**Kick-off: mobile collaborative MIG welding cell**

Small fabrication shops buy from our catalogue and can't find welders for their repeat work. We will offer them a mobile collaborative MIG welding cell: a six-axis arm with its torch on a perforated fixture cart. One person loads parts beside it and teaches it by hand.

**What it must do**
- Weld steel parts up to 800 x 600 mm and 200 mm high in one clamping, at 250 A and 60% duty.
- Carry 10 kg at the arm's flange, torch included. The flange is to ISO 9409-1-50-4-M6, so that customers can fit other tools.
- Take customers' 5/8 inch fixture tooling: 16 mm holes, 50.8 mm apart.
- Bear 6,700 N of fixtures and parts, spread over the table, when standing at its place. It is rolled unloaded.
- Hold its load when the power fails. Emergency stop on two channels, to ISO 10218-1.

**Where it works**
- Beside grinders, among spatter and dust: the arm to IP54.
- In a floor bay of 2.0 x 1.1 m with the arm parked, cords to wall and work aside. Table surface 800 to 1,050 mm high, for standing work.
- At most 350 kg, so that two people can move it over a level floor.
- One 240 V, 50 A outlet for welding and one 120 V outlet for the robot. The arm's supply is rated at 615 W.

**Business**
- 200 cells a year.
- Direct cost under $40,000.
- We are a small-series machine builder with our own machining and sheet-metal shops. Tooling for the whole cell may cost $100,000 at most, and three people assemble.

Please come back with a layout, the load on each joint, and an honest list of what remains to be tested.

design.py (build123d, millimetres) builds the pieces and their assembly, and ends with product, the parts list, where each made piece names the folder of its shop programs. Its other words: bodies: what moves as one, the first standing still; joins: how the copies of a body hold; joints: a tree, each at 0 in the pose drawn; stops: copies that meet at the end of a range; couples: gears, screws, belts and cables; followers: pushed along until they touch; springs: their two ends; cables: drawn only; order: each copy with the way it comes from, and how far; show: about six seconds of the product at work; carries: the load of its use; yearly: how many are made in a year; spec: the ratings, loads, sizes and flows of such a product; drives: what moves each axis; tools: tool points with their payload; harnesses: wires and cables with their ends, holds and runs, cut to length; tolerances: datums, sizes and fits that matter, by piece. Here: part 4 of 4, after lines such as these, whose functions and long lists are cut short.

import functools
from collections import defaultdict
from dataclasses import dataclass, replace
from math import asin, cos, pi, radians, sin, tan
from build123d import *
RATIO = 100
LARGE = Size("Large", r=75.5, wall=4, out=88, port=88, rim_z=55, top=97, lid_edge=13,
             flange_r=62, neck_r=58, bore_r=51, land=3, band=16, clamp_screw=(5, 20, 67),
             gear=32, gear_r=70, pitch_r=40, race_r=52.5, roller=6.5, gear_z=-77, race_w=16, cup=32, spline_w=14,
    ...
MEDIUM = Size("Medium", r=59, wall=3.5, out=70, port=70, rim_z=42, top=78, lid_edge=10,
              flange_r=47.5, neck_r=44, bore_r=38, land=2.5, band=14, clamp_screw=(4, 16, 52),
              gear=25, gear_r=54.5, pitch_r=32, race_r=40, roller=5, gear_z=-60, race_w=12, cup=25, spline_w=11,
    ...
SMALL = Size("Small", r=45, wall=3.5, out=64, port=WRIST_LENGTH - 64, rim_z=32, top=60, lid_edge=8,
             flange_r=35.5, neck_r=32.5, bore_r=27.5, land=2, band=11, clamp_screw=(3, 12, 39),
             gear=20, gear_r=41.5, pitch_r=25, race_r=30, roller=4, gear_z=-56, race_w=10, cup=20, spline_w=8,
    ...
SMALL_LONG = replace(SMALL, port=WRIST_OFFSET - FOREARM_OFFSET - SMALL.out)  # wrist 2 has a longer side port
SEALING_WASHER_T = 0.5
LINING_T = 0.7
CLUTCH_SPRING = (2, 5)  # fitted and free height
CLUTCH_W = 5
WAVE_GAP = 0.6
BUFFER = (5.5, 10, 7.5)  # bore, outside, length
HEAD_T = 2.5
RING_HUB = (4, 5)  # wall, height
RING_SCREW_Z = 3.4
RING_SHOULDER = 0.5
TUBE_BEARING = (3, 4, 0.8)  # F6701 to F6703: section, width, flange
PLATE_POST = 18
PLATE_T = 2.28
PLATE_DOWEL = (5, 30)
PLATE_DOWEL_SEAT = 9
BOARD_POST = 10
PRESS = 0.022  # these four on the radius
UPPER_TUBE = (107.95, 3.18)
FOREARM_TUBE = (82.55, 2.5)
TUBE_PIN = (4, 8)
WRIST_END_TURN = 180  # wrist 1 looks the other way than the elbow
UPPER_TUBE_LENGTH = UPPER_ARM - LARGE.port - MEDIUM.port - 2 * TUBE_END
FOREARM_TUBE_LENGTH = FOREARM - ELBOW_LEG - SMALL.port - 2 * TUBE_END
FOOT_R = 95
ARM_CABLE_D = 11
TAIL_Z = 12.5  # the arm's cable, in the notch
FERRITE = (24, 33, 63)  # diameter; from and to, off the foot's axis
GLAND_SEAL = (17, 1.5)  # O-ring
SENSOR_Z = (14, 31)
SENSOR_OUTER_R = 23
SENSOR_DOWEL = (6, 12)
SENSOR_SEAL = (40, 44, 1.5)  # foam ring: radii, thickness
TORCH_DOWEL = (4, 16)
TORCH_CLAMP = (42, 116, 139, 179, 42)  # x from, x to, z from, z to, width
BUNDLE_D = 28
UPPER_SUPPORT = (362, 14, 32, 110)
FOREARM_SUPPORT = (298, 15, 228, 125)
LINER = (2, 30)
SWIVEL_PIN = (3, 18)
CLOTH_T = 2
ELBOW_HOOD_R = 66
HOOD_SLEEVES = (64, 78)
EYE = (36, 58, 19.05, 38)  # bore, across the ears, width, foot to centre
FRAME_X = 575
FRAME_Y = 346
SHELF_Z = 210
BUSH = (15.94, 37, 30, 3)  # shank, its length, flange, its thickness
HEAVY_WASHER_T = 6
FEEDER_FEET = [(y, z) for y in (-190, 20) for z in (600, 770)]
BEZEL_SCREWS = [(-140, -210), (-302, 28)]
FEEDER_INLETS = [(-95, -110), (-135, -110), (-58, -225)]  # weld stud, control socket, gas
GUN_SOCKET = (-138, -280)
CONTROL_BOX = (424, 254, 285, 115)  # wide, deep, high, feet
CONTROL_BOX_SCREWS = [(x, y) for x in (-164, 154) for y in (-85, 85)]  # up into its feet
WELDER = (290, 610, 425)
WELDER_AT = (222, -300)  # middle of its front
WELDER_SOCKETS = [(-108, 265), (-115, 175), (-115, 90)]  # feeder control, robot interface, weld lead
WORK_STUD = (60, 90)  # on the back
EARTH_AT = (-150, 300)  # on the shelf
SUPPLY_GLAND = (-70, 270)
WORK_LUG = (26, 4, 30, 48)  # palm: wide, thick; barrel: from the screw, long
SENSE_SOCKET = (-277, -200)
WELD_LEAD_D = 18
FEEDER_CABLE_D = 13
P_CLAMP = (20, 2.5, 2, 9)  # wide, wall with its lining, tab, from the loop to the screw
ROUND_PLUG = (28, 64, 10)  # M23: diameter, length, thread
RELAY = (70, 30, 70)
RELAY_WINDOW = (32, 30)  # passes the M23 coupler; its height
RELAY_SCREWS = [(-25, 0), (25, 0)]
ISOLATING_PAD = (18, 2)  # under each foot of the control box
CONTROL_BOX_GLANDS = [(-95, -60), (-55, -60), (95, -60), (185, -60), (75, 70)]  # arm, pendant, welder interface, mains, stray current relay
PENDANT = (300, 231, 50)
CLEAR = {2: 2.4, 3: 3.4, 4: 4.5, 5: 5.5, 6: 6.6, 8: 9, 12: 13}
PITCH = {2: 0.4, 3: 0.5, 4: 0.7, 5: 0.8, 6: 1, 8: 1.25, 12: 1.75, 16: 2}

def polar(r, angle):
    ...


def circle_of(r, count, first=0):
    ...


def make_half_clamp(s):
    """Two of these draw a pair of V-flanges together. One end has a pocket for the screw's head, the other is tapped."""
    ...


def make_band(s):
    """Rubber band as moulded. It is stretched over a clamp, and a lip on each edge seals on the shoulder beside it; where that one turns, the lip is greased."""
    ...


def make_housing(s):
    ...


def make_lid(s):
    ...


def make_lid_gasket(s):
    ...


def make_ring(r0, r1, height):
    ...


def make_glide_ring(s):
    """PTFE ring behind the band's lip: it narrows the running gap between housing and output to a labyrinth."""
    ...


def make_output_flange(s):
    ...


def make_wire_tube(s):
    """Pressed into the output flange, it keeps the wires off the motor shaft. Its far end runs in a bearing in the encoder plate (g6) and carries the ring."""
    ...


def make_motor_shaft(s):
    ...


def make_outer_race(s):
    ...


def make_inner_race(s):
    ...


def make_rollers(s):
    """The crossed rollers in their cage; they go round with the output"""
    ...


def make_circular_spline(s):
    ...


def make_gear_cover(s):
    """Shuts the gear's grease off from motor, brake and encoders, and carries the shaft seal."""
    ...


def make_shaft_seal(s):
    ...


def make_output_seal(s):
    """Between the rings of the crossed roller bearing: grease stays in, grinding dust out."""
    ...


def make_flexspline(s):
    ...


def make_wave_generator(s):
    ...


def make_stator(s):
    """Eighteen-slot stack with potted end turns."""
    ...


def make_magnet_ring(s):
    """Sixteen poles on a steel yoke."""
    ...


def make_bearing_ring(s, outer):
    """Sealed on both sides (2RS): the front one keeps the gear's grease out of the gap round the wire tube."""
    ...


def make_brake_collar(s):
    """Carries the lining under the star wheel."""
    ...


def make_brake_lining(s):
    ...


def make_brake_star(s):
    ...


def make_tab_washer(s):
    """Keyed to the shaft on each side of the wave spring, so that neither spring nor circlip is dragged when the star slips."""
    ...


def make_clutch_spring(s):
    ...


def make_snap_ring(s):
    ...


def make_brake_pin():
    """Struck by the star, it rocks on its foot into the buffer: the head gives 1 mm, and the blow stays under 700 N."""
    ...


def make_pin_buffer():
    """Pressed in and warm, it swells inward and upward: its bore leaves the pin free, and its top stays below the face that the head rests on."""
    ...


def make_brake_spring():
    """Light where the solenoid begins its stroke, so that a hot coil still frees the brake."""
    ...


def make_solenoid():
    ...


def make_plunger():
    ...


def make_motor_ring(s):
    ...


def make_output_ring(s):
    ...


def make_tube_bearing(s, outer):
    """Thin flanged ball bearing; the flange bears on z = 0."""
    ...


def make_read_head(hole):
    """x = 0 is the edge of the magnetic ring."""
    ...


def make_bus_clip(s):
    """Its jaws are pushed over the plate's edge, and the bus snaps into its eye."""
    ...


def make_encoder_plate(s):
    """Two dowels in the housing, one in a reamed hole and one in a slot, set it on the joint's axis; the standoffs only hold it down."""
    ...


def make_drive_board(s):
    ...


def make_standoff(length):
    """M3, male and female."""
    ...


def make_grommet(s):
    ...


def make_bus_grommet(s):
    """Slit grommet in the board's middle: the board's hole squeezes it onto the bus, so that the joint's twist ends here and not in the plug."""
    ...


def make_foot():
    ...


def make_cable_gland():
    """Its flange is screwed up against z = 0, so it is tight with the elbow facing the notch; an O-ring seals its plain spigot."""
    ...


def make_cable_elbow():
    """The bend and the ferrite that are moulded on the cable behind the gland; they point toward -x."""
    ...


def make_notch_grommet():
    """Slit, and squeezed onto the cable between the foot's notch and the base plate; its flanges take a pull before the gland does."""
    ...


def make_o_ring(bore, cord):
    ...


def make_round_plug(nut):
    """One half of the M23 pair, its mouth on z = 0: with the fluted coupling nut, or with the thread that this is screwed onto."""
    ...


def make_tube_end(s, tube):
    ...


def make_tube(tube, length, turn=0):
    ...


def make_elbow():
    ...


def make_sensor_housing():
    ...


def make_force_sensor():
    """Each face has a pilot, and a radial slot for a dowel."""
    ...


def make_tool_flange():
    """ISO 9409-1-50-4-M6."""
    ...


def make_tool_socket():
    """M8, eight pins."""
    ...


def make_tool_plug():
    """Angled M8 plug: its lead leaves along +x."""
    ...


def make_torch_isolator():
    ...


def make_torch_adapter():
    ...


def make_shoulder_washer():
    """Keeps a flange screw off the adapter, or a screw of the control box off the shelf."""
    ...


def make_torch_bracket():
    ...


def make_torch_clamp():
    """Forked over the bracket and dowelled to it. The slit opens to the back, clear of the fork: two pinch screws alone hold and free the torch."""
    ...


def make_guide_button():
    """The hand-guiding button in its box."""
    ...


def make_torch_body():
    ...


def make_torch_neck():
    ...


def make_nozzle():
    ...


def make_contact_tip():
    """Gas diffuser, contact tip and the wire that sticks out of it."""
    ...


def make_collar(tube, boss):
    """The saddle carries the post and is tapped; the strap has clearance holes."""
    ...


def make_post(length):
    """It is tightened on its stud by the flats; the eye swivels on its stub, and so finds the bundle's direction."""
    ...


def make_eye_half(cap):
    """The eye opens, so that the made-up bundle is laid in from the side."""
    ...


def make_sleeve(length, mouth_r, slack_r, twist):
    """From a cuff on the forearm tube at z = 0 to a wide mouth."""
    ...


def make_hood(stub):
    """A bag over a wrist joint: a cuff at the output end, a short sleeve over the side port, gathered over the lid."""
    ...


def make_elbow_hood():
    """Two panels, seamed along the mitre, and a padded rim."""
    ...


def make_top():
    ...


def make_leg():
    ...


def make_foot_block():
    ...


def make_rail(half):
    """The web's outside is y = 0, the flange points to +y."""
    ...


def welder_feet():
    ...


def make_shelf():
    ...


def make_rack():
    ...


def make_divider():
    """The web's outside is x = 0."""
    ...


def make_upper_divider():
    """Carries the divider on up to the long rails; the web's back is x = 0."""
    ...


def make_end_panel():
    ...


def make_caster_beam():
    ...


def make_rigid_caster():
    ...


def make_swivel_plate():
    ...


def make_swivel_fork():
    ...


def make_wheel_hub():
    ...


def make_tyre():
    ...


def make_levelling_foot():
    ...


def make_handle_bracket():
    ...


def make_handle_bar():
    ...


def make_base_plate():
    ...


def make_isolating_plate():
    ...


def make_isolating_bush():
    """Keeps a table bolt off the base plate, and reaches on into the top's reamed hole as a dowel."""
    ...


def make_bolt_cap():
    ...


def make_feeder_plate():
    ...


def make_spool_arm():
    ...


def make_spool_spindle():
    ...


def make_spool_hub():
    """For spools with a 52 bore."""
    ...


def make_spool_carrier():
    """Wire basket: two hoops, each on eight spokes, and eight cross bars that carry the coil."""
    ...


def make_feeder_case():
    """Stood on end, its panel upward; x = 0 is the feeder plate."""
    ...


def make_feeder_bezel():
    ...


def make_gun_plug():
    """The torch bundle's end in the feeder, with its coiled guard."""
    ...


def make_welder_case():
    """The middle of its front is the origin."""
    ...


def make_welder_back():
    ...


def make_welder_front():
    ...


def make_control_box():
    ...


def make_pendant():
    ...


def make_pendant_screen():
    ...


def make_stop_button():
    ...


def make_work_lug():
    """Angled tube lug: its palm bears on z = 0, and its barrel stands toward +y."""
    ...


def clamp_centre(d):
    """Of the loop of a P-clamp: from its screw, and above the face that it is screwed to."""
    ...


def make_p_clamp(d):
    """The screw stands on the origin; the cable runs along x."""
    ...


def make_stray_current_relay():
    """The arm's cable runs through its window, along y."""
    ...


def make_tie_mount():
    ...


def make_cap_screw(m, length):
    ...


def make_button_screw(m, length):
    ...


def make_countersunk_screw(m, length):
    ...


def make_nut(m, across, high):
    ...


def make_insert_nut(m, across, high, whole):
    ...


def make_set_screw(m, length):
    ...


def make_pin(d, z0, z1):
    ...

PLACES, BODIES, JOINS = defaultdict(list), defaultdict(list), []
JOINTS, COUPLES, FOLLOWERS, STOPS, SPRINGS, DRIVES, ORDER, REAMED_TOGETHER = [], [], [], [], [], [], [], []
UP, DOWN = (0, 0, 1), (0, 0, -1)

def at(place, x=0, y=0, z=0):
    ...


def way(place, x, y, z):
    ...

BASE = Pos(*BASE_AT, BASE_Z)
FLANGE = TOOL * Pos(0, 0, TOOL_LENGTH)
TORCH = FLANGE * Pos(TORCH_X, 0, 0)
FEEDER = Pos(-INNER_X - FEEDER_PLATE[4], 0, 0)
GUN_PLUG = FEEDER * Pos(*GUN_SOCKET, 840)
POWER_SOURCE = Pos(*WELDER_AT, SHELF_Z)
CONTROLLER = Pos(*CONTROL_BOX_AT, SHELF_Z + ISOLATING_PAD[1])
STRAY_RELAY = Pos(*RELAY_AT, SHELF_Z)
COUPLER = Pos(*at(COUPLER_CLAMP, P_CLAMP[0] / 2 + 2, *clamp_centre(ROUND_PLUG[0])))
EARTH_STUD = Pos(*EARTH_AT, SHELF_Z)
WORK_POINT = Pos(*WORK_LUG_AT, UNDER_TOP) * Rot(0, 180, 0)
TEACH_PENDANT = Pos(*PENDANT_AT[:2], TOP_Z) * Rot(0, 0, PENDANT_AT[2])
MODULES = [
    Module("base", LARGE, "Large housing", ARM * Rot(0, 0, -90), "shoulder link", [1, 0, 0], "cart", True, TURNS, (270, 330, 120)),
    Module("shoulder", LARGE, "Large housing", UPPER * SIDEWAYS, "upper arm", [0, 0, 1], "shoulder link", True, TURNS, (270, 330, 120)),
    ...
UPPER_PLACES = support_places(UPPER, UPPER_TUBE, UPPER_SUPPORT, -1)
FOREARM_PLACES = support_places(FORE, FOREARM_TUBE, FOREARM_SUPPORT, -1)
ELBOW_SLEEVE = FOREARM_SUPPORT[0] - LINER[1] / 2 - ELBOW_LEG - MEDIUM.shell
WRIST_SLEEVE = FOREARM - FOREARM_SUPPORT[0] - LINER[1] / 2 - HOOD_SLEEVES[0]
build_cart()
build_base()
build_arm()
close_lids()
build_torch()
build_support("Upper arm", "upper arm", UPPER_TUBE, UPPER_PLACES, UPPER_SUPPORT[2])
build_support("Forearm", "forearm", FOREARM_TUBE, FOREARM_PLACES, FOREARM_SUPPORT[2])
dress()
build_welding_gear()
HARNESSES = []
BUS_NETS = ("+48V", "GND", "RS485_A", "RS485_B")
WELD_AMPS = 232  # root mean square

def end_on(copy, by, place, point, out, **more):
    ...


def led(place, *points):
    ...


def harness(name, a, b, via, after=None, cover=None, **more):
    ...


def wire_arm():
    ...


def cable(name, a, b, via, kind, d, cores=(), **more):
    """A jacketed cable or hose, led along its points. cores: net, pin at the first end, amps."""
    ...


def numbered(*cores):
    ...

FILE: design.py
def wire_cart():
    arm, pendant, interface, mains, guard = (end_on("Control box-1", "lead", CONTROLLER, (x, y, CONTROL_BOX[3] - 12), DOWN) for x, y in CONTROL_BOX_GLANDS)
    control, remote, plus = (end_on("Welder front-1", "mould", POWER_SOURCE, (x, -26, z), (0, -1, 0)) for x, z in WELDER_SOCKETS)
    stud, feed, gas = (end_on("Feeder case-1", by, FEEDER, (x, y, 535), DOWN) for by, (x, y) in zip(("mould", "mould", "fitting"), FEEDER_INLETS))

    def outside(x, y, z, out):
        return {"by": "open", "at": [x, y, z], "out": list(out)}

    def tie(k, d):
        mount = PLACES["Tie mount"][k - 1]
        return {"tie": f"Tie mount-{k}", "at": at(mount, z=5.5 + d / 2), "along": way(mount, 1, 0, 0)}

    def clamps(d):
        return {f"c{k}": {"by": f"P-clamp {d}-{k}", "at": at(place, 0, *clamp_centre(d)), "along": way(place, 1, 0, 0)} for k, place in enumerate(PLACES[f"P-clamp {d}"], 1)}

    def coupler(plug, on, up):
        return end_on(on, "M23 6", COUPLER, (0, 0, up * ROUND_PLUG[1]), (0, 0, up), drawn=plug)

    arm_kind, arm_cores = "3x2.5 + 2x0.5 screened flex cable, its RS-485 pair twisted", numbered(*zip((*BUS_NETS, "PE"), (8, 8, 0.05, 0.05, 0)))
    notch = {"by": "Notch grommet-1", "at": at(BASE, 7 - FOOT_R, 0, TAIL_Z), "along": [1, 0, 0]}
    cable("arm tail", coupler("Arm tail plug-1", "Arm cable coupler-1", 1), end_on("Cable elbow-1", "lead", BASE, (-FERRITE[2], 0, TAIL_Z), (-1, 0, 0)),
          [350, (-645, 225, 800), (-705, 243, 880), "notch", 25], arm_kind, ARM_CABLE_D, arm_cores, holds={"notch": notch}, after="Notch grommet-1")
    window = led(STRAY_RELAY, *[(0, y, RELAY_WINDOW[1] - 5) for y in (-30, 30)])
    cable("arm cable", arm, coupler("Arm cable coupler-1", "Arm tail plug-1", -1),
          [735, (-359, -215, 240), (-335, -125, 220), *window, (-330, 165, 220), "c1", 430, (-605, 205, 300), (-595, 210, 450)], arm_kind, ARM_CABLE_D, arm_cores, holds=clamps(ARM_CABLE_D))
    cable("stray current relay", end_on("Stray current relay-1", "lead", STRAY_RELAY, (24, -RELAY[1] / 2, 58), (0, -1, 0)), guard,
          [160], "4x0.25 cable", 5, numbered(("+24V", 0.05), ("0V", 0.05), ("WELD_REQUEST", 0.05), ("WELD_ENABLE", 0.05)))
    # The pendant's 4.4 m of cable are tied nowhere: the spare lies in a loose coil and pays out from its top.
    coil = [(-258 + x, -232 + y, 268 - 1.7 * k) for k, (x, y) in enumerate(polar(84, -90 - 60 * k) for k in range(30))]
    cable("pendant cable", end_on("Pendant-1", "lead", TEACH_PENDANT, (0, -PENDANT[1] / 2 - 26, 20), (0, -1, 0)), pendant,
          [4400, (372, -420, 925), (425, -430, 865), (472, -420, 759), (510, -410, 620), (573, -400, 491), (581, -400, 348), (526, -405, 230), (399, -415, 190),
           (252, -405, 192), (118, -360, 208), (-34, -350, 223), (-160, -335, 262), *coil, (-235, -270, 228), (-295, -245, 245)],
          "4x2x0.34 screened twisted-pair flex cable", 8, numbered(("+12V", 1), ("0V", 1), ("STOP1", 0.01), ("STOP1_BACK", 0.01), ("STOP2", 0.01), ("STOP2_BACK", 0.01), ("DATA+", 0.01), ("DATA-", 0.01)))
    cable("weld interface", remote, interface, [470, (96, -385, 368), (48, -372, 321), (-21, -335, 262), (-110, -310, 232), (-165, -270, 240)],
          "7x0.5 screened flex cable", 10, numbered(("+24V", 0.5), ("0V", 0.5), ("WELD_ENABLE", 0.05), ("ARC_ON", 0.05), ("VOLTS_SET", 0.01), ("FEED_SET", 0.01), ("SIGNAL_0V", 0.02)))
    cable("mains cord", mains, outside(-1180, -380, 6, (1, 0, 0)),
          [1950, (-82, -200, 235), (-90, -20, 219), (-300, 120, 235), (-560, 100, 260), (-625, 40, 360), (-640, -80, 400), (-668, -150, 350), (-723, -175, 227), (-818, -260, 118), (-961, -340, 25)],
          "3x1.5 flex cable", 10, numbered(("L", 6), ("N", 6), ("PE", 0)))
    cable("feeder control", control, feed,
          [690, (120, -385, 440), (123, -395, 360), (116, -392, 262), (71, -375, 222), (27, -335, 272), (25, -300, 380), "c1",
           1015, (27, -308, 580), (26, -332, 670), (4, -338, 750), (-60, -310, 785), (-115, -225, 770), (-150, -100, 720), (-190, 20, 690), (-270, 112, 666), "c2", 160, "c3",
           580, (-600, 130, 660), (-695, 120, 570), (-712, 40, 460), (-712, -65, 445)],
          "7x1 screened flex cable", FEEDER_CABLE_D, numbered(("+24V", 7), ("0V", 7), ("CONTACTOR", 0.1), ("VOLTS_SET", 0.01), ("FEED_SET", 0.01), ("ARC_VOLTS", 0.01), ("SIGNAL_0V", 0.03)),
          holds=clamps(FEEDER_CABLE_D))
    cable("weld lead", plus, stud,
          [590, (106, -395, 285), (98, -435, 225), (48, -425, 180), (2, -385, 245), (-4, -335, 380), "c1",
           870, (-6, -336, 610), (-18, -330, 700), (-70, -285, 745), (-140, -200, 725), (-190, -90, 690), (-230, 10, 672), (-290, 66, 668), "c2", 160, "c3",
           535, (-595, 80, 664), (-660, 88, 570), (-672, 20, 460), (-672, -70, 445)],
          "1x95 welding cable", WELD_LEAD_D, numbered(("WELD+", WELD_AMPS)), holds=clamps(WELD_LEAD_D))
    x, y = WELDER_AT[0] - WORK_STUD[0], WELDER_AT[1] + WELDER[1]
    cable("work lead", end_on("Welder back-1", "mould", Pos(x, y, SHELF_Z), (0, 26, WORK_STUD[1]), (0, 1, 0)), end_on("Work lug-1", "mould", WORK_POINT, (0, *WORK_LUG[2:]), UP),
          [700, (x, y + 115, 345), (x, y + 110, 500), (x, y - 20, 700)], "1x95 welding cable", WELD_LEAD_D, numbered(("WELD-", WELD_AMPS)))
    x = WELDER_AT[0] - SUPPLY_GLAND[0]
    cable("welder cord", end_on("Welder back-1", "lead", Pos(x, y, SHELF_Z), (0, 26, SUPPLY_GLAND[1]), (0, 1, 0)), outside(x, y + 240, 10, (0, -1, 0)),
          [590, (x, y + 110, 430), (x, y + 125, 250), (x, y + 145, 70)], "3x16 flex cable", 18, numbered(("L1", 42), ("L2", 42), ("PE", 0)))
    x = EARTH_AT[0]
    harness("cart earth", {"on": "M8 nut-1", "by": "ring M8", "at": at(EARTH_STUD, z=7.6), "out": [0, 1, 0], "row": list(UP)}, outside(x, FRAME_Y + 130, 5, (0, -1, 0)),
            [305, [x, FRAME_Y + 40, 190], [x, FRAME_Y + 65, 50]], wires=[["PE", "a.1", "b.1", "16 mm2 green-yellow flex"]])
    cable("sense lead", end_on("Feeder bezel-1", "mould", FEEDER * Pos(*SENSE_SOCKET), (0, -14, 915), (0, -1, 0)), outside(-1060, -590, 6, (1, 1, 0)),
          [1120, (-848, -340, 893), (-851, -400, 781), (-875, -440, 543), (-917, -460, 377), (-969, -490, 210)], "1x2.5 flex cable", 7, numbered(("ARC_VOLTS", 0.01)))  # hangs free until it is clipped to the work
    cable("gas hose", gas, outside(480, 345, 600, (0, -1, 0)),
          [650, (-630, -255, 465), (-612, -325, 490), (-598, -352, 650), (-580, -356, 735), (-526, -356, 800), "t1", 353, (-219, -352, 810), "t2", 204, "t3", 950, (215, -352, 795), (270, -325, 770), (470, -230, 728), (485, 100, 640)],
          "PU hose 8x5", 8, holds={f"t{k}": tie(k, 9) for k in (1, 2, 3)}, cover="braid")  # black rubber hose to the cylinder


wire_arm()
wire_cart()


def through_eye(body, places, side):
    return [f"{body} eye", at(places[2], y=EYE[3]), way(places[2], 0, 0, side)]


# The torch bundle, 2.4 m long and bought made up, carries wire, gas and welding current. It slides in its swivelling eyes, and allows far less than the joints' ranges;
CABLES = [{"d": BUNDLE_D, "finish": "black rubber", "through": [
    ["cart", at(GUN_PLUG, z=240), list(UP)], ["cart", [-790, -205, 1135], [-1, 0.3, 0]], ["cart", [-945, -235, 1175], [0, -1, 0.5]], ["cart", [-830, -325, 1240], [1, 0, 0.2]],
    through_eye("upper arm", UPPER_PLACES, 1), ["forearm", [-762, 140, 1545], [-0.3, 0.3, 1]], ["forearm", [-815, 190, 1740], [-0.1, -0.1, 1]], through_eye("forearm", FOREARM_PLACES, -1),
    ["forearm", [-603, 25, 1811], [1, 0, -0.45]], ["forearm", [-300, 140, 1704], [1, 0.6, -0.35]], ["tool", at(TORCH, z=-3), way(TORCH, *UP)]]}]


def move(angles, unwound, seconds, **more):
    return {"move": {**{j.name: a for j, a in zip(MODULES, angles)}, "unwind": unwound}, "seconds": seconds, **more}


SHOW = [move((-50, -33, 2, -33, 0, 20), 0, 0.9), move((-44, -37, -8.5, -44, 6, 7), 0, 0.5), move((-50, -62, 12.5, -57, -4.5, -3.5), 200, 1.4, steady=True),
        move((-45, -62.5, 23, -41.5, 0, 45), 200, 0.5), move((-38.5, -61.5, 12.5, -53, 6.5, 52), 200, 0.4), move((-28.5, -64, 16.5, -46.5, -6, 70), 360, 1.2, steady=True),
        move((0, 0, 0, 0, 0, 0), 360, 1.3)]

# ---- What each piece is ----
def made(material, finish, **more):
    return {"material": material, "finish": finish, **more}


def bought(name, material, finish, grams, **more):
    return {"bought": name, "material": material, "finish": finish, "grams": round(grams, 1), **more}


def thread(d, start, end, male=False, pitch=None):
    return {"male": male, "d": d, "pitch": pitch or PITCH[d], "from": list(start), "to": list(end)}


def hub_thread(bore_r):
    return [thread(2, (-bore_r - RING_HUB[0], 0, RING_SCREW_Z), (-bore_r, 0, RING_SCREW_Z))]


def foot_threads(feet):
    return [thread(6, (*p, 0), (*p, 12)) for p in feet]


def standoff(length):
    return bought(f"hex standoff M3 x {length}, male and female", "steel", "zinc steel", 0.19 * length, threads=[thread(3, (0, 0, 0), (0, 0, -6), True), thread(3, (0, 0, length), (0, 0, length - 7))])


def black(name):
    return {"bought": name, "finish": "blackened steel"}


def jacket(section, grams):
    return bought(f"aluminised welding jacket for the arm, {section}", "fabric", "#c4c2c0 paint", grams)


ALUMINIUM = made("aluminium 6061-T6", "aluminium")
CASTING = made("aluminium A356", "#8f8d8a paint")
CART_STEEL = made("mild steel S235", "#34363a paint")
BLUE, BLACK = "#1668a8 paint", "#1d1e21 plastic"
WELDER_UNIT = "MIG power source 350 A, 208 to 575 V, with breaker and thermal cut-out"
FEEDER_UNIT = "wire feeder 24 V with gearmotor, drive rolls and gas valve"
CONTROL_UNIT = "robot control box 120 V, 48 V 615 W out through an 8 A slow electronic fuse, with mains fuse, braking resistor and safety board"
PENDANT_UNIT = "teach pendant 12 inch with two-channel emergency stop"
NECK_UNIT = "air-cooled MIG torch neck 400 A with nozzle, diffuser and tip"
SPOOL_UNIT = "spool hub with drag brake and coil carrier 305"
GLAND_UNIT = "flanged screen gland with elbow and ferrite, moulded on the arm cable"
SOLENOID_UNIT = "tubular push solenoid 11 x 20, 96 ohms, 1.3 N at pull-in on 48 V, held at 1.5 W"


def joint_pieces(s):
    n, (gear_g, stator_g, rotor_g), m = s.name, s.grams, s.output_screw[0]
    gear = f"sealed high-torque strain wave reducer size {s.gear} ratio {RATIO} with crossed roller bearing"
    motor = f"frameless servo motor {2 * s.stator_r} x {s.stack}, 48 V, {s.motor_nm[0]} N m continuous, {s.motor_nm[1]} N m peak"
    steady = f"flanged ball bearing {2 * s.tube_r:g} x {2 * (s.tube_r + TUBE_BEARING[0]):g} x {TUBE_BEARING[1]}, shielded"
    tapped = [thread(m, (*p, s.gear_z), (*p, s.gear_z + s.race_w - 1)) for p in circle_of(*s.output_screw[2:])]
    return {
        f"{n} housing": CASTING,
        f"{n} lid": made("PC-ABS V0", "#a9c6d6 plastic"),
        f"{n} lid gasket": made("foam", "black rubber"),
        f"{n} half clamp": made("aluminium 7075-T6", "aluminium"),
        f"{n} band": made("rubber NBR", "black rubber"),
        f"{n} glide ring": made("PTFE", "white plastic"),
        f"{n} output flange": made("aluminium 7075-T6", "aluminium"),
        f"{n} wire tube": made("stainless steel 304", "stainless steel"),
        f"{n} motor shaft": made("alloy steel 42CrMo4", "steel"),
        f"{n} brake collar": made("phosphor bronze", "bronze"),
        f"{n} brake star": made("spring steel", "blackened steel"),
        f"{n} brake tab washer": made("spring steel", "blackened steel"),
        f"{n} encoder plate": made("aluminium 5052-H32", "aluminium"),
        f"{n} drive board": made("FR4", "green plastic"),
        f"{n} circular spline": bought(gear, "steel", "steel", 0.53 * gear_g),
        f"{n} gear cover": bought(gear, "steel", "steel", s.pitch_r ** 2 / 40),
        f"{n} shaft seal": bought(gear, "rubber FKM", "black rubber", s.seal_r / 6),
        f"{n} output seal": bought(gear, "rubber NBR", "black rubber", s.race_r / 25),
        f"{n} tube bearing inner ring": bought(steady, "steel", "steel", s.tube_r / 5),
        f"{n} tube bearing outer ring": bought(steady, "steel", "steel", s.tube_r / 3),
        f"{n} output bearing outer ring": bought(gear, "steel", "steel", 0.2 * gear_g),
        f"{n} output bearing inner ring": bought(gear, "steel", "steel", 0.15 * gear_g, threads=tapped),
        f"{n} output bearing rollers": bought(gear, "steel", "chrome", 0.01 * gear_g),
        f"{n} flexspline": bought(gear, "steel", "blackened steel", 0.03 * gear_g),
        f"{n} wave generator": bought(gear, "steel", "steel", 0.08 * gear_g),
        f"{n} stator": bought(motor, "electrical steel", "copper", stator_g),
        f"{n} rotor": bought(motor, "steel", "nickel", rotor_g),
        f"{n} shaft bearing inner ring": {"bought": f"BEARING {s.bearing[0]}"},
        f"{n} shaft bearing outer ring": {"bought": f"BEARING {s.bearing[0]}"},
        f"{n} preload washer": bought(f"bearing preload wave washer {s.bearing[2]}, free height 1.5", "spring steel", "steel", 0.4),
        f"{n} brake lining": bought(f"dry friction lining {s.bearing[1] + 0.3} x {s.bearing[1] + 2 * CLUTCH_W} x {LINING_T}, friction 0.3 to 0.4 on steel", "phenolic laminate", "#4a3b2c plastic", s.journal_r / 20),
        f"{n} brake wave washer": bought(f"nested wave spring washer {s.bearing[1]}, free height {CLUTCH_SPRING[1]}, {s.clutch_n} N at {CLUTCH_SPRING[0]}", "spring steel", "steel", s.journal_r / 2.5),
        f"{n} snap ring": bought(f"circlip for a {s.bearing[1]} shaft", "spring steel", "blackened steel", 1.3),
        f"{n} motor encoder ring": bought(f"magnetic encoder ring {2 * s.ring_r:g}, incremental, on a set screw hub", "steel", "blackened steel", s.ring_r ** 2 / 28, threads=hub_thread(s.journal_r - RING_SHOULDER)),
        f"{n} output encoder ring": bought(f"magnetic encoder ring {2 * s.ring_r:g}, absolute, on a set screw hub", "steel", "stainless steel", s.ring_r ** 2 / 25, threads=hub_thread(s.tube_r)),
        f"{n} bus grommet": bought(f"slit strain relief grommet for a {2 * s.tube_r + 2:g} hole", "rubber", "black rubber", 1),
        f"{n} grommet": bought(f"rubber bush for a {2 * s.tube_r - 2:g} bore", "rubber", "black rubber", 0.3),
        f"{n} lid standoff": standoff(s.lid_post),
        f"{n} gear screw": black("ISO4762 M{}x{}".format(*s.gear_screw)),
        f"{n} output screw": black("ISO4762 M{}x{}".format(*s.output_screw)),
        f"{n} clamp screw": black("ISO4762 M{}x{}".format(*s.clamp_screw)),
    }


PIECES = {
    **joint_pieces(LARGE), **joint_pieces(MEDIUM), **joint_pieces(SMALL),
    **dict.fromkeys(["Small long housing", "Elbow"], CASTING),
    **dict.fromkeys(["Foot", "Upper arm tube", "Upper arm shoulder end", "Upper arm elbow end", "Forearm tube", "Forearm elbow end", "Forearm wrist end", "Sensor housing", "Tool flange",
                     "Torch adapter", "Torch bracket", "Torch clamp", "Upper arm collar saddle", "Upper arm collar strap", "Forearm collar saddle", "Forearm collar strap", "Upper arm post"], ALUMINIUM),
    **dict.fromkeys(["Leg", "Foot block", "Long rail", "End rail", "Shelf", "Rack", "Divider", "Upper divider", "End panel", "Caster beam", "Feeder plate", "Spool arm"], CART_STEEL),
    "Sensor seal": made("foam", "black rubber"),
    "Top": made("structural steel S355", "blackened steel"),  # nitrided, with no coat: it carries the welding current
    "Base plate": made("aluminium 6061-T6", "#202124 anodised"),
    "Forearm post": made("aluminium 6061-T6", "#202124 anodised"),
    "Isolating plate": made("phenolic laminate", BLACK),
    "Isolating bush": made("phenolic laminate", BLACK),
    "Torch isolator": made("phenolic laminate", BLACK),
    "Bundle eye": made("acetal (POM)", BLACK),
    "Bundle eye cap": made("acetal (POM)", BLACK),
    "Brake pin": made("alloy steel 42CrMo4", "steel"),
    "Brake spring": made("spring steel", "steel"),
    "Upper arm collar liner": bought("self-adhesive rubber strip 30 x 2, 345 long", "rubber", "black rubber", 25),
    "Forearm collar liner": bought("self-adhesive rubber strip 30 x 2, 265 long", "rubber", "black rubber", 19),
    "Brake pin buffer": bought("urethane bush {} x {} x {}, 95 Shore A".format(*BUFFER), "polyurethane", "#c98a2b plastic", 0.5),
    "Brake solenoid": bought(SOLENOID_UNIT, "steel", "zinc steel", 12, threads=[thread(6, (0, 0, 0), (0, 0, -6.5), True, 0.75)]),
    "Brake solenoid plunger": bought(SOLENOID_UNIT, "steel", "steel", 2.2),
    "Motor encoder head": bought("magnetic encoder read head 3.3 V, incremental, with lead", "FR4", BLACK, 1.5, threads=[thread(2, (4.5, y, HEAD_T), (4.5, y, 0)) for y in (-6.5, 6.5)]),
    "Output encoder head": bought("magnetic encoder read head 3.3 V, absolute 19 bit, with lead", "FR4", BLACK, 1.5),
    **{f"{s.name} bus clip": bought(f"edge clip for a {s.bus_d} cable", "PA6", BLACK, 0.1) for s in (LARGE, SMALL)},
    "Plate standoff": standoff(PLATE_POST),
    "Board standoff": standoff(BOARD_POST),
    "Cable gland": bought(GLAND_UNIT, "brass", "nickel", 55),
    "Cable elbow": bought(GLAND_UNIT, "PVC", BLACK, 55),
    "Gland seal": {"bought": "ORING {}x{}".format(*GLAND_SEAL)},
    "Notch grommet": bought(f"slit slide-in grommet for an {ARM_CABLE_D} cable", "rubber NBR", "black rubber", 6),
    "Arm tail plug": bought("cable plug M23, 6 pins, with coupling nut", "brass", "nickel", 120, threads=[thread(23, (0, 0, 0), (0, 0, ROUND_PLUG[2]), pitch=1)]),
    "Arm cable coupler": bought("cable coupler M23, 6 pins", "brass", "nickel", 110, threads=[thread(23, (0, 0, 0), (0, 0, 1 - ROUND_PLUG[2]), True, 1)]),
    **{f"P-clamp {d}": bought(f"rubber-lined steel P-clamp DIN 3016, {d} x {P_CLAMP[0]}", "steel", "blackened steel", 8 + 0.9 * d) for d in (ARM_CABLE_D, FEEDER_CABLE_D, WELD_LEAD_D, ROUND_PLUG[0])},
    "Stray current relay": bought(f"stray welding current relay 24 V, window {RELAY_WINDOW[0]}, opens at 10 A within 30 ms", "PC-ABS", BLACK, 250, threads=foot_threads(RELAY_SCREWS)),
    "Isolating pad": bought("insulating washer 6.4 x {} x {}".format(*ISOLATING_PAD), "FR4", "green plastic", 0.8),
    "Force sensor": bought("six-axis force sensor 100 N 10 N m with tool I/O, 48 V", "aluminium", "aluminium", 140, threads=[thread(4, (*p, SENSOR_Z[0]), (*p, SENSOR_Z[0] + 9)) for p in circle_of(SENSOR_OUTER_R, 6)]),
    "Tool socket": bought("panel socket M8, 8 pins, with leads", "brass", "nickel", 5, threads=[thread(8, (0, 0, 0), (0, 0, -5), True, 1), thread(8, (0, 0, 2.5), (0, 0, 7), True, 1)]),
    "Tool plug": bought("angled plug M8, 8 pins", "PA6", BLACK, 6, threads=[thread(8, (0, 0, 3), (0, 0, 7), pitch=1)]),
    "Guide button": bought("push button 24 V in a sealed box", "ABS", BLACK, 50),
    "Torch body": bought("air-cooled machine MIG torch body 400 A", "PA6-GF30", BLACK, 420, threads=[thread(16, (0, 0, TORCH_CLAMP[3] + 3), (0, 0, TORCH_CLAMP[3] - 17), pitch=1)]),
    "Torch neck": bought(NECK_UNIT, "copper", "stainless steel", 260, threads=[thread(16, (0, 0, TORCH_CLAMP[3] + 3), (0, 0, TORCH_CLAMP[3] - 13), True, 1)]),
    "Nozzle": bought(NECK_UNIT, "copper", "#5a504c paint", 80),
    "Contact tip": bought(NECK_UNIT, "copper", "copper", 35),
    "Gun plug": bought("power pin of the torch bundle with its spring guard", "brass", BLACK, 600, threads=[thread(16, (0, 0, 0), (0, 0, -30), True)]),
    "Elbow hood": jacket("elbow hood with its padded rim", 65),
    "Elbow sleeve": jacket("lower sleeve", 40),
    "Wrist sleeve": jacket("upper sleeve", 40),
    "Wrist hood": jacket("wrist hood with a draw cord", 30),
    "Long wrist hood": jacket("long wrist hood with a draw cord", 30),
    "Levelling foot": bought("levelling foot M16, pad 80", "steel", "zinc steel", 650, threads=[thread(16, (0, 0, 36), (0, 0, 135), True)]),
    "Rigid caster fork": bought("rigid caster 125", "steel", "zinc steel", 800),
    "Rigid caster wheel": bought("rigid caster 125", "PA6", "#b9b9b4 plastic", 200),
    "Rigid caster tyre": bought("rigid caster 125", "polyurethane", "#7c2a2c plastic", 200),
    "Swivel caster plate": bought("swivel caster 125 with brake", "steel", "zinc steel", 600),
    "Swivel caster fork": bought("swivel caster 125 with brake", "steel", "zinc steel", 550),
    "Swivel caster wheel": bought("swivel caster 125 with brake", "PA6", "#b9b9b4 plastic", 200),
    "Swivel caster tyre": bought("swivel caster 125 with brake", "polyurethane", "#7c2a2c plastic", 200),
    "Handle bracket": bought("tubular push handle 340", "aluminium", "#34363a paint", 250, threads=[thread(8, (0, 0, 0), (16, 0, 0))]),
    "Handle bar": bought("tubular push handle 340", "stainless steel", "chrome", 330),
    "Spool spindle": bought(SPOOL_UNIT, "steel", "zinc steel", 650, threads=[thread(12, (0, 0, 0), (0, 0, 24))]),
    "Spool hub": bought(SPOOL_UNIT, "PA6", "#6f6c66 plastic", 300),
    "Spool carrier": bought(SPOOL_UNIT, "steel", "#d9c65a paint", 900),
    "Feeder case": bought(FEEDER_UNIT, "steel", BLUE, 15000, threads=[thread(8, (0, y, z), (-16, y, z)) for y, z in FEEDER_FEET]
                          + [thread(6, (*p, 850), (*p, 835)) for p in BEZEL_SCREWS] + [thread(16, (*GUN_SOCKET, 840), (*GUN_SOCKET, 808))]),
    "Feeder bezel": bought(FEEDER_UNIT, "ABS", BLACK, 1000),
    "Welder case": bought(WELDER_UNIT, "steel", BLUE, 32000, threads=foot_threads(welder_feet())),
    "Welder front": bought(WELDER_UNIT, "ABS", BLACK, 2200),
    "Welder back": bought(WELDER_UNIT, "ABS", BLACK, 1800),
    "Control box": bought(CONTROL_UNIT, "steel", "#7d7a74 paint", 12000, threads=foot_threads(CONTROL_BOX_SCREWS)),
    "Pendant": bought(PENDANT_UNIT, "PC-ABS", "#55595e plastic", 1200),
    "Pendant screen": bought(PENDANT_UNIT, "glass", "#9db4de plastic", 370),
    "Emergency stop button": bought(PENDANT_UNIT, "PA6", "#c8281e plastic", 30),
    "Work lug": bought("angled crimp lug 95 mm2 for M12", "copper", "tin", 70),
    "Tie mount": bought("self-adhesive cable tie mount 25 x 25", "PA6", BLACK, 2),
    "Bolt cap": bought("soft insulating cap for an M12 head", "rubber", "black rubber", 5),
    "Lid screw": {"bought": "ISO7380 M3x8"},
    "Foot dowel": {"bought": "ISO2338 8x20"},
    "Flange dowel": bought("insulating zirconia dowel pin 6 m6 x 22", "ceramic", "white plastic", 3.7),
    "Shoulder washer": bought("insulating shoulder washer M6", "FR4", "green plastic", 0.3),
    "Earth lock washer": bought("serrated lock washer DIN 6798 A 8.4", "spring steel", "zinc steel", 0.7),
    "Arm earth lock washer": bought("serrated lock washer DIN 6798 A 4.3", "spring steel", "zinc steel", 0.1),
    "Arm earth screw": {"bought": "ISO4762 M4x12", "finish": "zinc steel"},
    "M12 heavy washer": bought("heavy washer DIN 7349 13 x 30 x 6", "steel", "zinc steel", 27),
    "Tube pin": {"bought": "ISO2338 {}x{}".format(*TUBE_PIN)},
    "Torch dowel": {"bought": "ISO2338 {}x{}".format(*TORCH_DOWEL)},
    "Plate dowel": {"bought": "ISO2338 {}x{}".format(*PLATE_DOWEL)},
    "Sensor dowel": {"bought": "ISO2338 {}x{}".format(*SENSOR_DOWEL)},
    "Swivel pin": bought("slotted spring pin ISO 8752 {} x {}".format(*SWIVEL_PIN), "spring steel", "blackened steel", 0.6),
    "Encoder set screw": {"bought": "ISO4026 M2x4"},
    "Lid washer": {"bought": "NYLON M3"},
    "Solenoid nut": {"bought": "ISO4035 M6x0.75"},
    "M8 stud": {"bought": "ISO4026 M8x30"},
    "M8 nut": {"bought": "ISO4032 M8"},
    "M8 lock nut": {"bought": "ISO7040 M8"},
    "M12 lock nut": {"bought": "ISO7040 M12"},
    "M12 washer": {"bought": "ISO7089 M12"},
    "M16 lock nut": {"bought": "ISO4035 M16"},
    "M8x35 foot screw": black("ISO4762 M8x35"),
    "M8x30 countersunk screw": black("ISO10642 M8x30"),
    **{f"{size} screw": black(f"ISO4762 {size}") for size in ("M2x8", "M4x12", "M4x30", "M5x16", "M6x30", "M6x40", "M12x20", "M12x25", "M12x70")},
    **{f"{size} button screw": {"bought": f"ISO7380 {size}"} for size in ("M4x10", "M6x12", "M6x16", "M8x16", "M8x20", "M8x25")},
}


def joint_tolerances(s, housing):
    """What keeps the wire tube's two ends on the joint's axis."""
    gear_seat, plate_seat = (s.gear_r - 2, 0, s.seat_z), (0, 0, PLATE_T / 2)
    return {
        housing: {"datums": [gear_seat, (s.gear_r, 0, s.seat_z - 5)], "features": [{"at": (*p, s.web_z - PLATE_DOWEL_SEAT / 2), "position": 0.03} for p in s.dowels]},
        f"{s.name} encoder plate": {"datums": [(0, s.ring_r, 0), plate_seat], "features": [{"at": (*s.dowels[0], PLATE_T / 2), "size": "H7", "position": 0.03}]},
    }


TOLERANCES = {name: held for j in MODULES for name, held in joint_tolerances(j.size, j.housing).items()}


def folder(name):
    return name.lower().replace(" ", "_")


def copies(name, piece):
    return [place * piece for place in PLACES[name]]


if __name__ == "__main__":
    assembly = Compound(children=[
        *copies("Shelf", make_shelf()),  # Shelf
        *copies("Caster beam", make_caster_beam()),  # Caster beam
        *copies("M8x20 button screw", make_button_screw(8, 20)),  # M8x20 button screw
        *copies("M8 lock nut", make_insert_nut(8, 13, 6.8, 9.2)),  # M8 lock nut
        *copies("Rigid caster fork", make_rigid_caster()),  # Rigid caster fork
        *copies("Rigid caster wheel", make_wheel_hub()),  # Rigid caster wheel
        *copies("Rigid caster tyre", make_tyre()),  # Rigid caster tyre
        *copies("Swivel caster plate", make_swivel_plate()),  # Swivel caster plate
        *copies("Swivel caster fork", make_swivel_fork()),  # Swivel caster fork
        *copies("Swivel caster wheel", make_wheel_hub()),  # Swivel caster wheel
        *copies("Swivel caster tyre", make_tyre()),  # Swivel caster tyre
        *copies("Divider", make_divider()),  # Divider
        *copies("M8x16 button screw", make_button_screw(8, 16)),  # M8x16 button screw
        *copies("Control box", make_control_box()),  # Control box
        *copies("Isolating pad", make_ring(3.2, ISOLATING_PAD[0] / 2, ISOLATING_PAD[1])),  # Isolating pad
        *copies("M6x16 button screw", make_button_screw(6, 16)),  # M6x16 button screw
        *copies("Stray current relay", make_stray_current_relay()),  # Stray current relay
        *copies("Rack", make_rack()),  # Rack
        *copies("Leg", make_leg()),  # Leg
        *copies("Foot block", make_foot_block()),  # Foot block
        *copies("Levelling foot", make_levelling_foot()),  # Levelling foot
        *copies("M16 lock nut", make_nut(16, 24, 8)),  # M16 lock nut
        *copies("Long rail", make_rail(FRAME_X)),  # Long rail
        *copies("End rail", make_rail(FRAME_Y)),  # End rail
        *copies("Handle bracket", make_handle_bracket()),  # Handle bracket
        *copies("Handle bar", make_handle_bar()),  # Handle bar
        *copies("Feeder plate", make_feeder_plate()),  # Feeder plate
        *copies("Top", make_top()),  # Top
        *copies("M8x30 countersunk screw", make_countersunk_screw(8, 30)),  # M8x30 countersunk screw
        *copies("Upper divider", make_upper_divider()),  # Upper divider
        *copies("End panel", make_end_panel()),  # End panel
        *copies("M8x25 button screw", make_button_screw(8, 25)),  # M8x25 button screw
        *copies("Earth lock washer", make_ring(4.2, 7.5, 0.8)),  # Earth lock washer
        *copies("M8 nut", make_nut(8, 13, 6.8)),  # M8 nut
        *copies("Isolating plate", make_isolating_plate()),  # Isolating plate
        *copies("Base plate", make_base_plate()),  # Base plate
        *copies("Isolating bush", make_isolating_bush()),  # Isolating bush
        *copies("M12 washer", make_ring(6.5, 12, 2.5)),  # M12 washer
        *copies("M12 heavy washer", make_ring(6.5, BUSH[2] / 2, HEAVY_WASHER_T)),  # M12 heavy washer
        *copies("M12x70 screw", make_cap_screw(12, 70)),  # M12x70 screw
        *copies("M12 lock nut", make_insert_nut(12, 18, 10.8, 14.4)),  # M12 lock nut
        *copies("Bolt cap", make_bolt_cap()),  # Bolt cap
        *copies("Foot dowel", make_pin(8, 0, 20)),  # Foot dowel
        *copies("Foot", make_foot()),  # Foot
        *copies("Cable gland", make_cable_gland()),  # Cable gland
        *copies("Cable elbow", make_cable_elbow()),  # Cable elbow
        *copies("Gland seal", make_o_ring(*GLAND_SEAL)),  # Gland seal
        *copies("M4x10 button screw", make_button_screw(4, 10)),  # M4x10 button screw

        *copies("Notch grommet", make_notch_grommet()),  # Notch grommet
        *copies("Arm earth lock washer", make_ring(2.15, 4, 0.5)),  # Arm earth lock washer
        *copies("Arm earth screw", make_cap_screw(4, 12)),  # Arm earth screw
        *copies("M8x35 foot screw", make_cap_screw(8, 35)),  # M8x35 foot screw
        *copies("Large housing", make_housing(LARGE)),  # Large housing
        *copies("Plate dowel", make_pin(PLATE_DOWEL[0], 0, PLATE_DOWEL[1])),  # Plate dowel
        *copies("Large stator", make_stator(LARGE)),  # Large stator
        *copies("Large circular spline", make_circular_spline(LARGE)),  # Large circular spline
        *copies("Large output bearing outer ring", make_outer_race(LARGE)),  # Large output bearing outer ring
        *copies("Large output bearing inner ring", make_inner_race(LARGE)),  # Large output bearing inner ring
        *copies("Large output bearing rollers", make_rollers(LARGE)),  # Large output bearing rollers
        *copies("Large flexspline", make_flexspline(LARGE)),  # Large flexspline
        *copies("Large wave generator", make_wave_generator(LARGE)),  # Large wave generator
        *copies("Large gear cover", make_gear_cover(LARGE)),  # Large gear cover
        *copies("Large shaft seal", make_shaft_seal(LARGE)),  # Large shaft seal
        *copies("Large output seal", make_output_seal(LARGE)),  # Large output seal
        *copies("Large motor shaft", make_motor_shaft(LARGE)),  # Large motor shaft
        *copies("Large rotor", make_magnet_ring(LARGE)),  # Large rotor
        *copies("Large shaft bearing inner ring", make_bearing_ring(LARGE, False)),  # Large shaft bearing inner ring
        *copies("Large shaft bearing outer ring", make_bearing_ring(LARGE, True)),  # Large shaft bearing outer ring
        *copies("Large preload washer", make_ring(LARGE.bearing_r - 2, LARGE.bearing_r - 0.1, WAVE_GAP)),  # Large preload washer
        *copies("Large gear screw", make_cap_screw(*LARGE.gear_screw[:2])),  # Large gear screw
        *copies("Large glide ring", make_glide_ring(LARGE)),  # Large glide ring
        *copies("Large output flange", make_output_flange(LARGE)),  # Large output flange
        *copies("Large wire tube", make_wire_tube(LARGE)),  # Large wire tube
        *copies("Large grommet", make_grommet(LARGE)),  # Large grommet
        *copies("Large output screw", make_cap_screw(*LARGE.output_screw[:2])),  # Large output screw
        *copies("Brake spring", make_brake_spring()),  # Brake spring
        *copies("Brake pin buffer", make_pin_buffer()),  # Brake pin buffer
        *copies("Brake pin", make_brake_pin()),  # Brake pin
        *copies("Large brake collar", make_brake_collar(LARGE)),  # Large brake collar
        *copies("Large brake lining", make_brake_lining(LARGE)),  # Large brake lining
        *copies("Large brake star", make_brake_star(LARGE)),  # Large brake star
        *copies("Large brake tab washer", make_tab_washer(LARGE)),  # Large brake tab washer
        *copies("Large brake wave washer", make_clutch_spring(LARGE)),  # Large brake wave washer
        *copies("Large snap ring", make_snap_ring(LARGE)),  # Large snap ring
        *copies("Large motor encoder ring", make_motor_ring(LARGE)),  # Large motor encoder ring
        *copies("Encoder set screw", make_set_screw(2, 4)),  # Encoder set screw
        *copies("Plate standoff", make_standoff(PLATE_POST)),  # Plate standoff
        *copies("Large encoder plate", make_encoder_plate(LARGE)),  # Large encoder plate
        *copies("Large tube bearing inner ring", make_tube_bearing(LARGE, False)),  # Large tube bearing inner ring
        *copies("Large tube bearing outer ring", make_tube_bearing(LARGE, True)),  # Large tube bearing outer ring
        *copies("Motor encoder head", make_read_head(2)),  # Motor encoder head
        *copies("Output encoder head", make_read_head(CLEAR[2])),  # Output encoder head
        *copies("M2x8 screw", make_cap_screw(2, 8)),  # M2x8 screw
        *copies("Brake solenoid", make_solenoid()),  # Brake solenoid
        *copies("Brake solenoid plunger", make_plunger()),  # Brake solenoid plunger
        *copies("Solenoid nut", make_nut(6, 10, 3)),  # Solenoid nut
        *copies("Large bus clip", make_bus_clip(LARGE)),  # Large bus clip
        *copies("Small bus clip", make_bus_clip(SMALL)),  # Small bus clip
        *copies("Board standoff", make_standoff(BOARD_POST)),  # Board standoff
        *copies("Large output encoder ring", make_output_ring(LARGE)),  # Large output encoder ring
        *copies("Large drive board", make_drive_board(LARGE)),  # Large drive board
        *copies("Large lid standoff", make_standoff(LARGE.lid_post)),  # Large lid standoff
        *copies("Large bus grommet", make_bus_grommet(LARGE)),  # Large bus grommet
        *copies("Large half clamp", make_half_clamp(LARGE)),  # Large half clamp
        *copies("Large clamp screw", make_cap_screw(*LARGE.clamp_screw[:2])),  # Large clamp screw
        *copies("Large band", make_band(LARGE)),  # Large band
        *copies("Upper arm tube", make_tube(UPPER_TUBE, UPPER_TUBE_LENGTH)),  # Upper arm tube
        *copies("Upper arm shoulder end", make_tube_end(LARGE, UPPER_TUBE)),  # Upper arm shoulder end
        *copies("Upper arm elbow end", make_tube_end(MEDIUM, UPPER_TUBE)),  # Upper arm elbow end
        *copies("Tube pin", make_pin(TUBE_PIN[0], 0, TUBE_PIN[1])),  # Tube pin
        *copies("Medium housing", make_housing(MEDIUM)),  # Medium housing
        *copies("Medium stator", make_stator(MEDIUM)),  # Medium stator
        *copies("Medium circular spline", make_circular_spline(MEDIUM)),  # Medium circular spline
        *copies("Medium output bearing outer ring", make_outer_race(MEDIUM)),  # Medium output bearing outer ring
        *copies("Medium output bearing inner ring", make_inner_race(MEDIUM)),  # Medium output bearing inner ring
        *copies("Medium output bearing rollers", make_rollers(MEDIUM)),  # Medium output bearing rollers
        *copies("Medium flexspline", make_flexspline(MEDIUM)),  # Medium flexspline
        *copies("Medium wave generator", make_wave_generator(MEDIUM)),  # Medium wave generator
        *copies("Medium gear cover", make_gear_cover(MEDIUM)),  # Medium gear cover
        *copies("Medium shaft seal", make_shaft_seal(MEDIUM)),  # Medium shaft seal
        *copies("Medium output seal", make_output_seal(MEDIUM)),  # Medium output seal
        *copies("Medium motor shaft", make_motor_shaft(MEDIUM)),  # Medium motor shaft
        *copies("Medium rotor", make_magnet_ring(MEDIUM)),  # Medium rotor
        *copies("Medium shaft bearing inner ring", make_bearing_ring(MEDIUM, False)),  # Medium shaft bearing inner ring
        *copies("Medium shaft bearing outer ring", make_bearing_ring(MEDIUM, True)),  # Medium shaft bearing outer ring
        *copies("Medium preload washer", make_ring(MEDIUM.bearing_r - 2, MEDIUM.bearing_r - 0.1, WAVE_GAP)),  # Medium preload washer
        *copies("Medium gear screw", make_cap_screw(*MEDIUM.gear_screw[:2])),  # Medium gear screw
        *copies("Medium glide ring", make_glide_ring(MEDIUM)),  # Medium glide ring
        *copies("Medium output flange", make_output_flange(MEDIUM)),  # Medium output flange
        *copies("Medium wire tube", make_wire_tube(MEDIUM)),  # Medium wire tube
        *copies("Medium grommet", make_grommet(MEDIUM)),  # Medium grommet
        *copies("Medium output screw", make_cap_screw(*MEDIUM.output_screw[:2])),  # Medium output screw
        *copies("Medium brake collar", make_brake_collar(MEDIUM)),  # Medium brake collar
        *copies("Medium brake lining", make_brake_lining(MEDIUM)),  # Medium brake lining
        *copies("Medium brake star", make_brake_star(MEDIUM)),  # Medium brake star
        *copies("Medium brake tab washer", make_tab_washer(MEDIUM)),  # Medium brake tab washer
        *copies("Medium brake wave washer", make_clutch_spring(MEDIUM)),  # Medium brake wave washer
        *copies("Medium snap ring", make_snap_ring(MEDIUM)),  # Medium snap ring
        *copies("Medium motor encoder ring", make_motor_ring(MEDIUM)),  # Medium motor encoder ring
        *copies("Medium encoder plate", make_encoder_plate(MEDIUM)),  # Medium encoder plate
        *copies("Medium tube bearing inner ring", make_tube_bearing(MEDIUM, False)),  # Medium tube bearing inner ring
        *copies("Medium tube bearing outer ring", make_tube_bearing(MEDIUM, True)),  # Medium tube bearing outer ring
        *copies("Medium output encoder ring", make_output_ring(MEDIUM)),  # Medium output encoder ring
        *copies("Medium drive board", make_drive_board(MEDIUM)),  # Medium drive board
        *copies("Medium lid standoff", make_standoff(MEDIUM.lid_post)),  # Medium lid standoff
        *copies("Medium bus grommet", make_bus_grommet(MEDIUM)),  # Medium bus grommet
        *copies("Medium half clamp", make_half_clamp(MEDIUM)),  # Medium half clamp
        *copies("Medium clamp screw", make_cap_screw(*MEDIUM.clamp_screw[:2])),  # Medium clamp screw
        *copies("Medium band", make_band(MEDIUM)),  # Medium band
        *copies("Elbow", make_elbow()),  # Elbow
        *copies("Forearm tube", make_tube(FOREARM_TUBE, FOREARM_TUBE_LENGTH, WRIST_END_TURN)),  # Forearm tube
        *copies("Forearm elbow end", make_tube_end(MEDIUM, FOREARM_TUBE)),  # Forearm elbow end
        *copies("Forearm wrist end", make_tube_end(SMALL, FOREARM_TUBE)),  # Forearm wrist end
        *copies("Small housing", make_housing(SMALL)),  # Small housing
        *copies("Small stator", make_stator(SMALL)),  # Small stator
        *copies("Small circular spline", make_circular_spline(SMALL)),  # Small circular spline
        *copies("Small output bearing outer ring", make_outer_race(SMALL)),  # Small output bearing outer ring
        *copies("Small output bearing inner ring", make_inner_race(SMALL)),  # Small output bearing inner ring
        *copies("Small output bearing rollers", make_rollers(SMALL)),  # Small output bearing rollers
        *copies("Small flexspline", make_flexspline(SMALL)),  # Small flexspline
        *copies("Small wave generator", make_wave_generator(SMALL)),  # Small wave generator
        *copies("Small gear cover", make_gear_cover(SMALL)),  # Small gear cover
        *copies("Small shaft seal", make_shaft_seal(SMALL)),  # Small shaft seal
        *copies("Small output seal", make_output_seal(SMALL)),  # Small output seal
        *copies("Small motor shaft", make_motor_shaft(SMALL)),  # Small motor shaft
        *copies("Small rotor", make_magnet_ring(SMALL)),  # Small rotor
        *copies("Small shaft bearing inner ring", make_bearing_ring(SMALL, False)),  # Small shaft bearing inner ring
        *copies("Small shaft bearing outer ring", make_bearing_ring(SMALL, True)),  # Small shaft bearing outer ring
        *copies("Small preload washer", make_ring(SMALL.bearing_r - 2, SMALL.bearing_r - 0.1, WAVE_GAP)),  # Small preload washer
        *copies("Small gear screw", make_cap_screw(*SMALL.gear_screw[:2])),  # Small gear screw
        *copies("Small glide ring", make_glide_ring(SMALL)),  # Small glide ring
        *copies("Small output flange", make_output_flange(SMALL)),  # Small output flange
        *copies("Small wire tube", make_wire_tube(SMALL)),  # Small wire tube
        *copies("Small grommet", make_grommet(SMALL)),  # Small grommet
        *copies("Small output screw", make_cap_screw(*SMALL.output_screw[:2])),  # Small output screw
        *copies("Small brake collar", make_brake_collar(SMALL)),  # Small brake collar
        *copies("Small brake lining", make_brake_lining(SMALL)),  # Small brake lining
        *copies("Small brake star", make_brake_star(SMALL)),  # Small brake star
        *copies("Small brake tab washer", make_tab_washer(SMALL)),  # Small brake tab washer
        *copies("Small brake wave washer", make_clutch_spring(SMALL)),  # Small brake wave washer
        *copies("Small snap ring", make_snap_ring(SMALL)),  # Small snap ring
        *copies("Small motor encoder ring", make_motor_ring(SMALL)),  # Small motor encoder ring
        *copies("Small encoder plate", make_encoder_plate(SMALL)),  # Small encoder plate
        *copies("Small tube bearing inner ring", make_tube_bearing(SMALL, False)),  # Small tube bearing inner ring
        *copies("Small tube bearing outer ring", make_tube_bearing(SMALL, True)),  # Small tube bearing outer ring
        *copies("Small output encoder ring", make_output_ring(SMALL)),  # Small output encoder ring
        *copies("Small drive board", make_drive_board(SMALL)),  # Small drive board
        *copies("Small lid standoff", make_standoff(SMALL.lid_post)),  # Small lid standoff
        *copies("Small bus grommet", make_bus_grommet(SMALL)),  # Small bus grommet
        *copies("Small half clamp", make_half_clamp(SMALL)),  # Small half clamp
        *copies("Small clamp screw", make_cap_screw(*SMALL.clamp_screw[:2])),  # Small clamp screw
        *copies("Small band", make_band(SMALL)),  # Small band
        *copies("Small long housing", make_housing(SMALL_LONG)),  # Small long housing
        *copies("Tool flange", make_tool_flange()),  # Tool flange
        *copies("Force sensor", make_force_sensor()),  # Force sensor
        *copies("Sensor dowel", make_pin(SENSOR_DOWEL[0], 0, SENSOR_DOWEL[1])),  # Sensor dowel
        *copies("M5x16 screw", make_cap_screw(5, 16)),  # M5x16 screw
        *copies("Sensor housing", make_sensor_housing()),  # Sensor housing
        *copies("Tool socket", make_tool_socket()),  # Tool socket
        *copies("Sensor seal", make_ring(*SENSOR_SEAL)),  # Sensor seal
        *copies("M4x12 screw", make_cap_screw(4, 12)),  # M4x12 screw
        *copies("Large lid gasket", make_lid_gasket(LARGE)),  # Large lid gasket
        *copies("Large lid", make_lid(LARGE)),  # Large lid
        *copies("Lid washer", make_ring(1.6, 3.5, SEALING_WASHER_T)),  # Lid washer
        *copies("Lid screw", make_button_screw(3, 8)),  # Lid screw
        *copies("Medium lid gasket", make_lid_gasket(MEDIUM)),  # Medium lid gasket
        *copies("Medium lid", make_lid(MEDIUM)),  # Medium lid
        *copies("Small lid gasket", make_lid_gasket(SMALL)),  # Small lid gasket
        *copies("Small lid", make_lid(SMALL)),  # Small lid
        *copies("Flange dowel", make_pin(6, 0, 22)),  # Flange dowel
        *copies("Torch isolator", make_torch_isolator()),  # Torch isolator
        *copies("Torch adapter", make_torch_adapter()),  # Torch adapter
        *copies("Shoulder washer", make_shoulder_washer()),  # Shoulder washer
        *copies("M6x12 button screw", make_button_screw(6, 12)),  # M6x12 button screw
        *copies("Torch dowel", make_pin(TORCH_DOWEL[0], 0, TORCH_DOWEL[1])),  # Torch dowel
        *copies("Torch bracket", make_torch_bracket()),  # Torch bracket
        *copies("M6x30 screw", make_cap_screw(6, 30)),  # M6x30 screw
        *copies("Guide button", make_guide_button()),  # Guide button
        *copies("Torch clamp", make_torch_clamp()),  # Torch clamp
        *copies("Torch body", make_torch_body()),  # Torch body
        *copies("M6x40 screw", make_cap_screw(6, 40)),  # M6x40 screw
        *copies("Torch neck", make_torch_neck()),  # Torch neck
        *copies("Contact tip", make_contact_tip()),  # Contact tip
        *copies("Nozzle", make_nozzle()),  # Nozzle
        *copies("Tool plug", make_tool_plug()),  # Tool plug
        *copies("Upper arm collar liner", make_ring(UPPER_TUBE[0] / 2, UPPER_TUBE[0] / 2 + LINER[0], LINER[1])),  # Upper arm collar liner
        *copies("Upper arm collar saddle", make_collar(UPPER_TUBE, True)),  # Upper arm collar saddle
        *copies("Upper arm collar strap", make_collar(UPPER_TUBE, False)),  # Upper arm collar strap
        *copies("M8 stud", make_set_screw(8, 30)),  # M8 stud
        *copies("Upper arm post", make_post(UPPER_SUPPORT[2])),  # Upper arm post
        *copies("Bundle eye", make_eye_half(False)),  # Bundle eye
        *copies("Swivel pin", make_ring(SWIVEL_PIN[0] / 2 - 0.6, SWIVEL_PIN[0] / 2 + PRESS, SWIVEL_PIN[1])),  # Swivel pin
        *copies("Bundle eye cap", make_eye_half(True)),  # Bundle eye cap
        *copies("M4x30 screw", make_cap_screw(4, 30)),  # M4x30 screw
        *copies("Forearm collar liner", make_ring(FOREARM_TUBE[0] / 2, FOREARM_TUBE[0] / 2 + LINER[0], LINER[1])),  # Forearm collar liner
        *copies("Forearm collar saddle", make_collar(FOREARM_TUBE, True)),  # Forearm collar saddle
        *copies("Forearm collar strap", make_collar(FOREARM_TUBE, False)),  # Forearm collar strap
        *copies("Forearm post", make_post(FOREARM_SUPPORT[2])),  # Forearm post
        *copies("Elbow sleeve", make_sleeve(ELBOW_SLEEVE, ELBOW_HOOD_R, 52, 0.03)),  # Elbow sleeve
        *copies("Wrist sleeve", make_sleeve(WRIST_SLEEVE, SMALL.r + 2 + CLOTH_T, 53, -0.06)),  # Wrist sleeve
        *copies("Elbow hood", make_elbow_hood()),  # Elbow hood
        *copies("Wrist hood", make_hood(HOOD_SLEEVES[0])),  # Wrist hood
        *copies("Long wrist hood", make_hood(HOOD_SLEEVES[1])),  # Long wrist hood
        *copies("Spool arm", make_spool_arm()),  # Spool arm
        *copies("Spool spindle", make_spool_spindle()),  # Spool spindle
        *copies("Spool hub", make_spool_hub()),  # Spool hub
        *copies("Spool carrier", make_spool_carrier()),  # Spool carrier
        *copies("M12x25 screw", make_cap_screw(12, 25)),  # M12x25 screw
        *copies("Feeder case", make_feeder_case()),  # Feeder case
        *copies("Feeder bezel", make_feeder_bezel()),  # Feeder bezel
        *copies("Gun plug", make_gun_plug()),  # Gun plug
        *copies("Welder case", make_welder_case()),  # Welder case
        *copies("Welder front", make_welder_front()),  # Welder front
        *copies("Welder back", make_welder_back()),  # Welder back
        *copies("Pendant", make_pendant()),  # Pendant
        *copies("Pendant screen", make_pendant_screen()),  # Pendant screen
        *copies("Emergency stop button", make_stop_button()),  # Emergency stop button
        *copies("Tie mount", make_tie_mount()),  # Tie mount
        *copies("P-clamp 11", make_p_clamp(ARM_CABLE_D)),  # P-clamp 11
        *copies("P-clamp 13", make_p_clamp(FEEDER_CABLE_D)),  # P-clamp 13
        *copies("P-clamp 18", make_p_clamp(WELD_LEAD_D)),  # P-clamp 18
        *copies("P-clamp 28", make_p_clamp(ROUND_PLUG[0])),  # P-clamp 28
        *copies("Arm cable coupler", make_round_plug(False)),  # Arm cable coupler
        *copies("Arm tail plug", make_round_plug(True)),  # Arm tail plug
        *copies("Work lug", make_work_lug()),  # Work lug
        *copies("M12x20 screw", make_cap_screw(12, 20)),  # M12x20 screw
    ])

product = {
    "name": "Collaborative welding robot cell",
    "yearly": 200,
    "pieces": {name: piece if "bought" in piece else {"folder": folder(name), **piece} for name, piece in PIECES.items()},
    "bodies": dict(BODIES),
    "joins": JOINS,
    "joints": JOINTS,
    "couples": COUPLES,
    "followers": FOLLOWERS,
    "stops": STOPS,
    "springs": SPRINGS,
    "drives": DRIVES,
    "tools": [{"on": "Tool flange-1", "at": at(FLANGE), "payload_kg": 10}],
    "harnesses": HARNESSES,
    "cables": CABLES,
    "order": ORDER,
    "tolerances": {**TOLERANCES, "together": REAMED_TOGETHER},
    "show": SHOW,
    "carries": [{"on": ["Top-1"], "newtons": 6700}],
    "spec": {"grams": 300000, "watts": 615},  # the cell's mass is an estimate; the arm alone weighs 33.5 kg, and the watts are its own
}
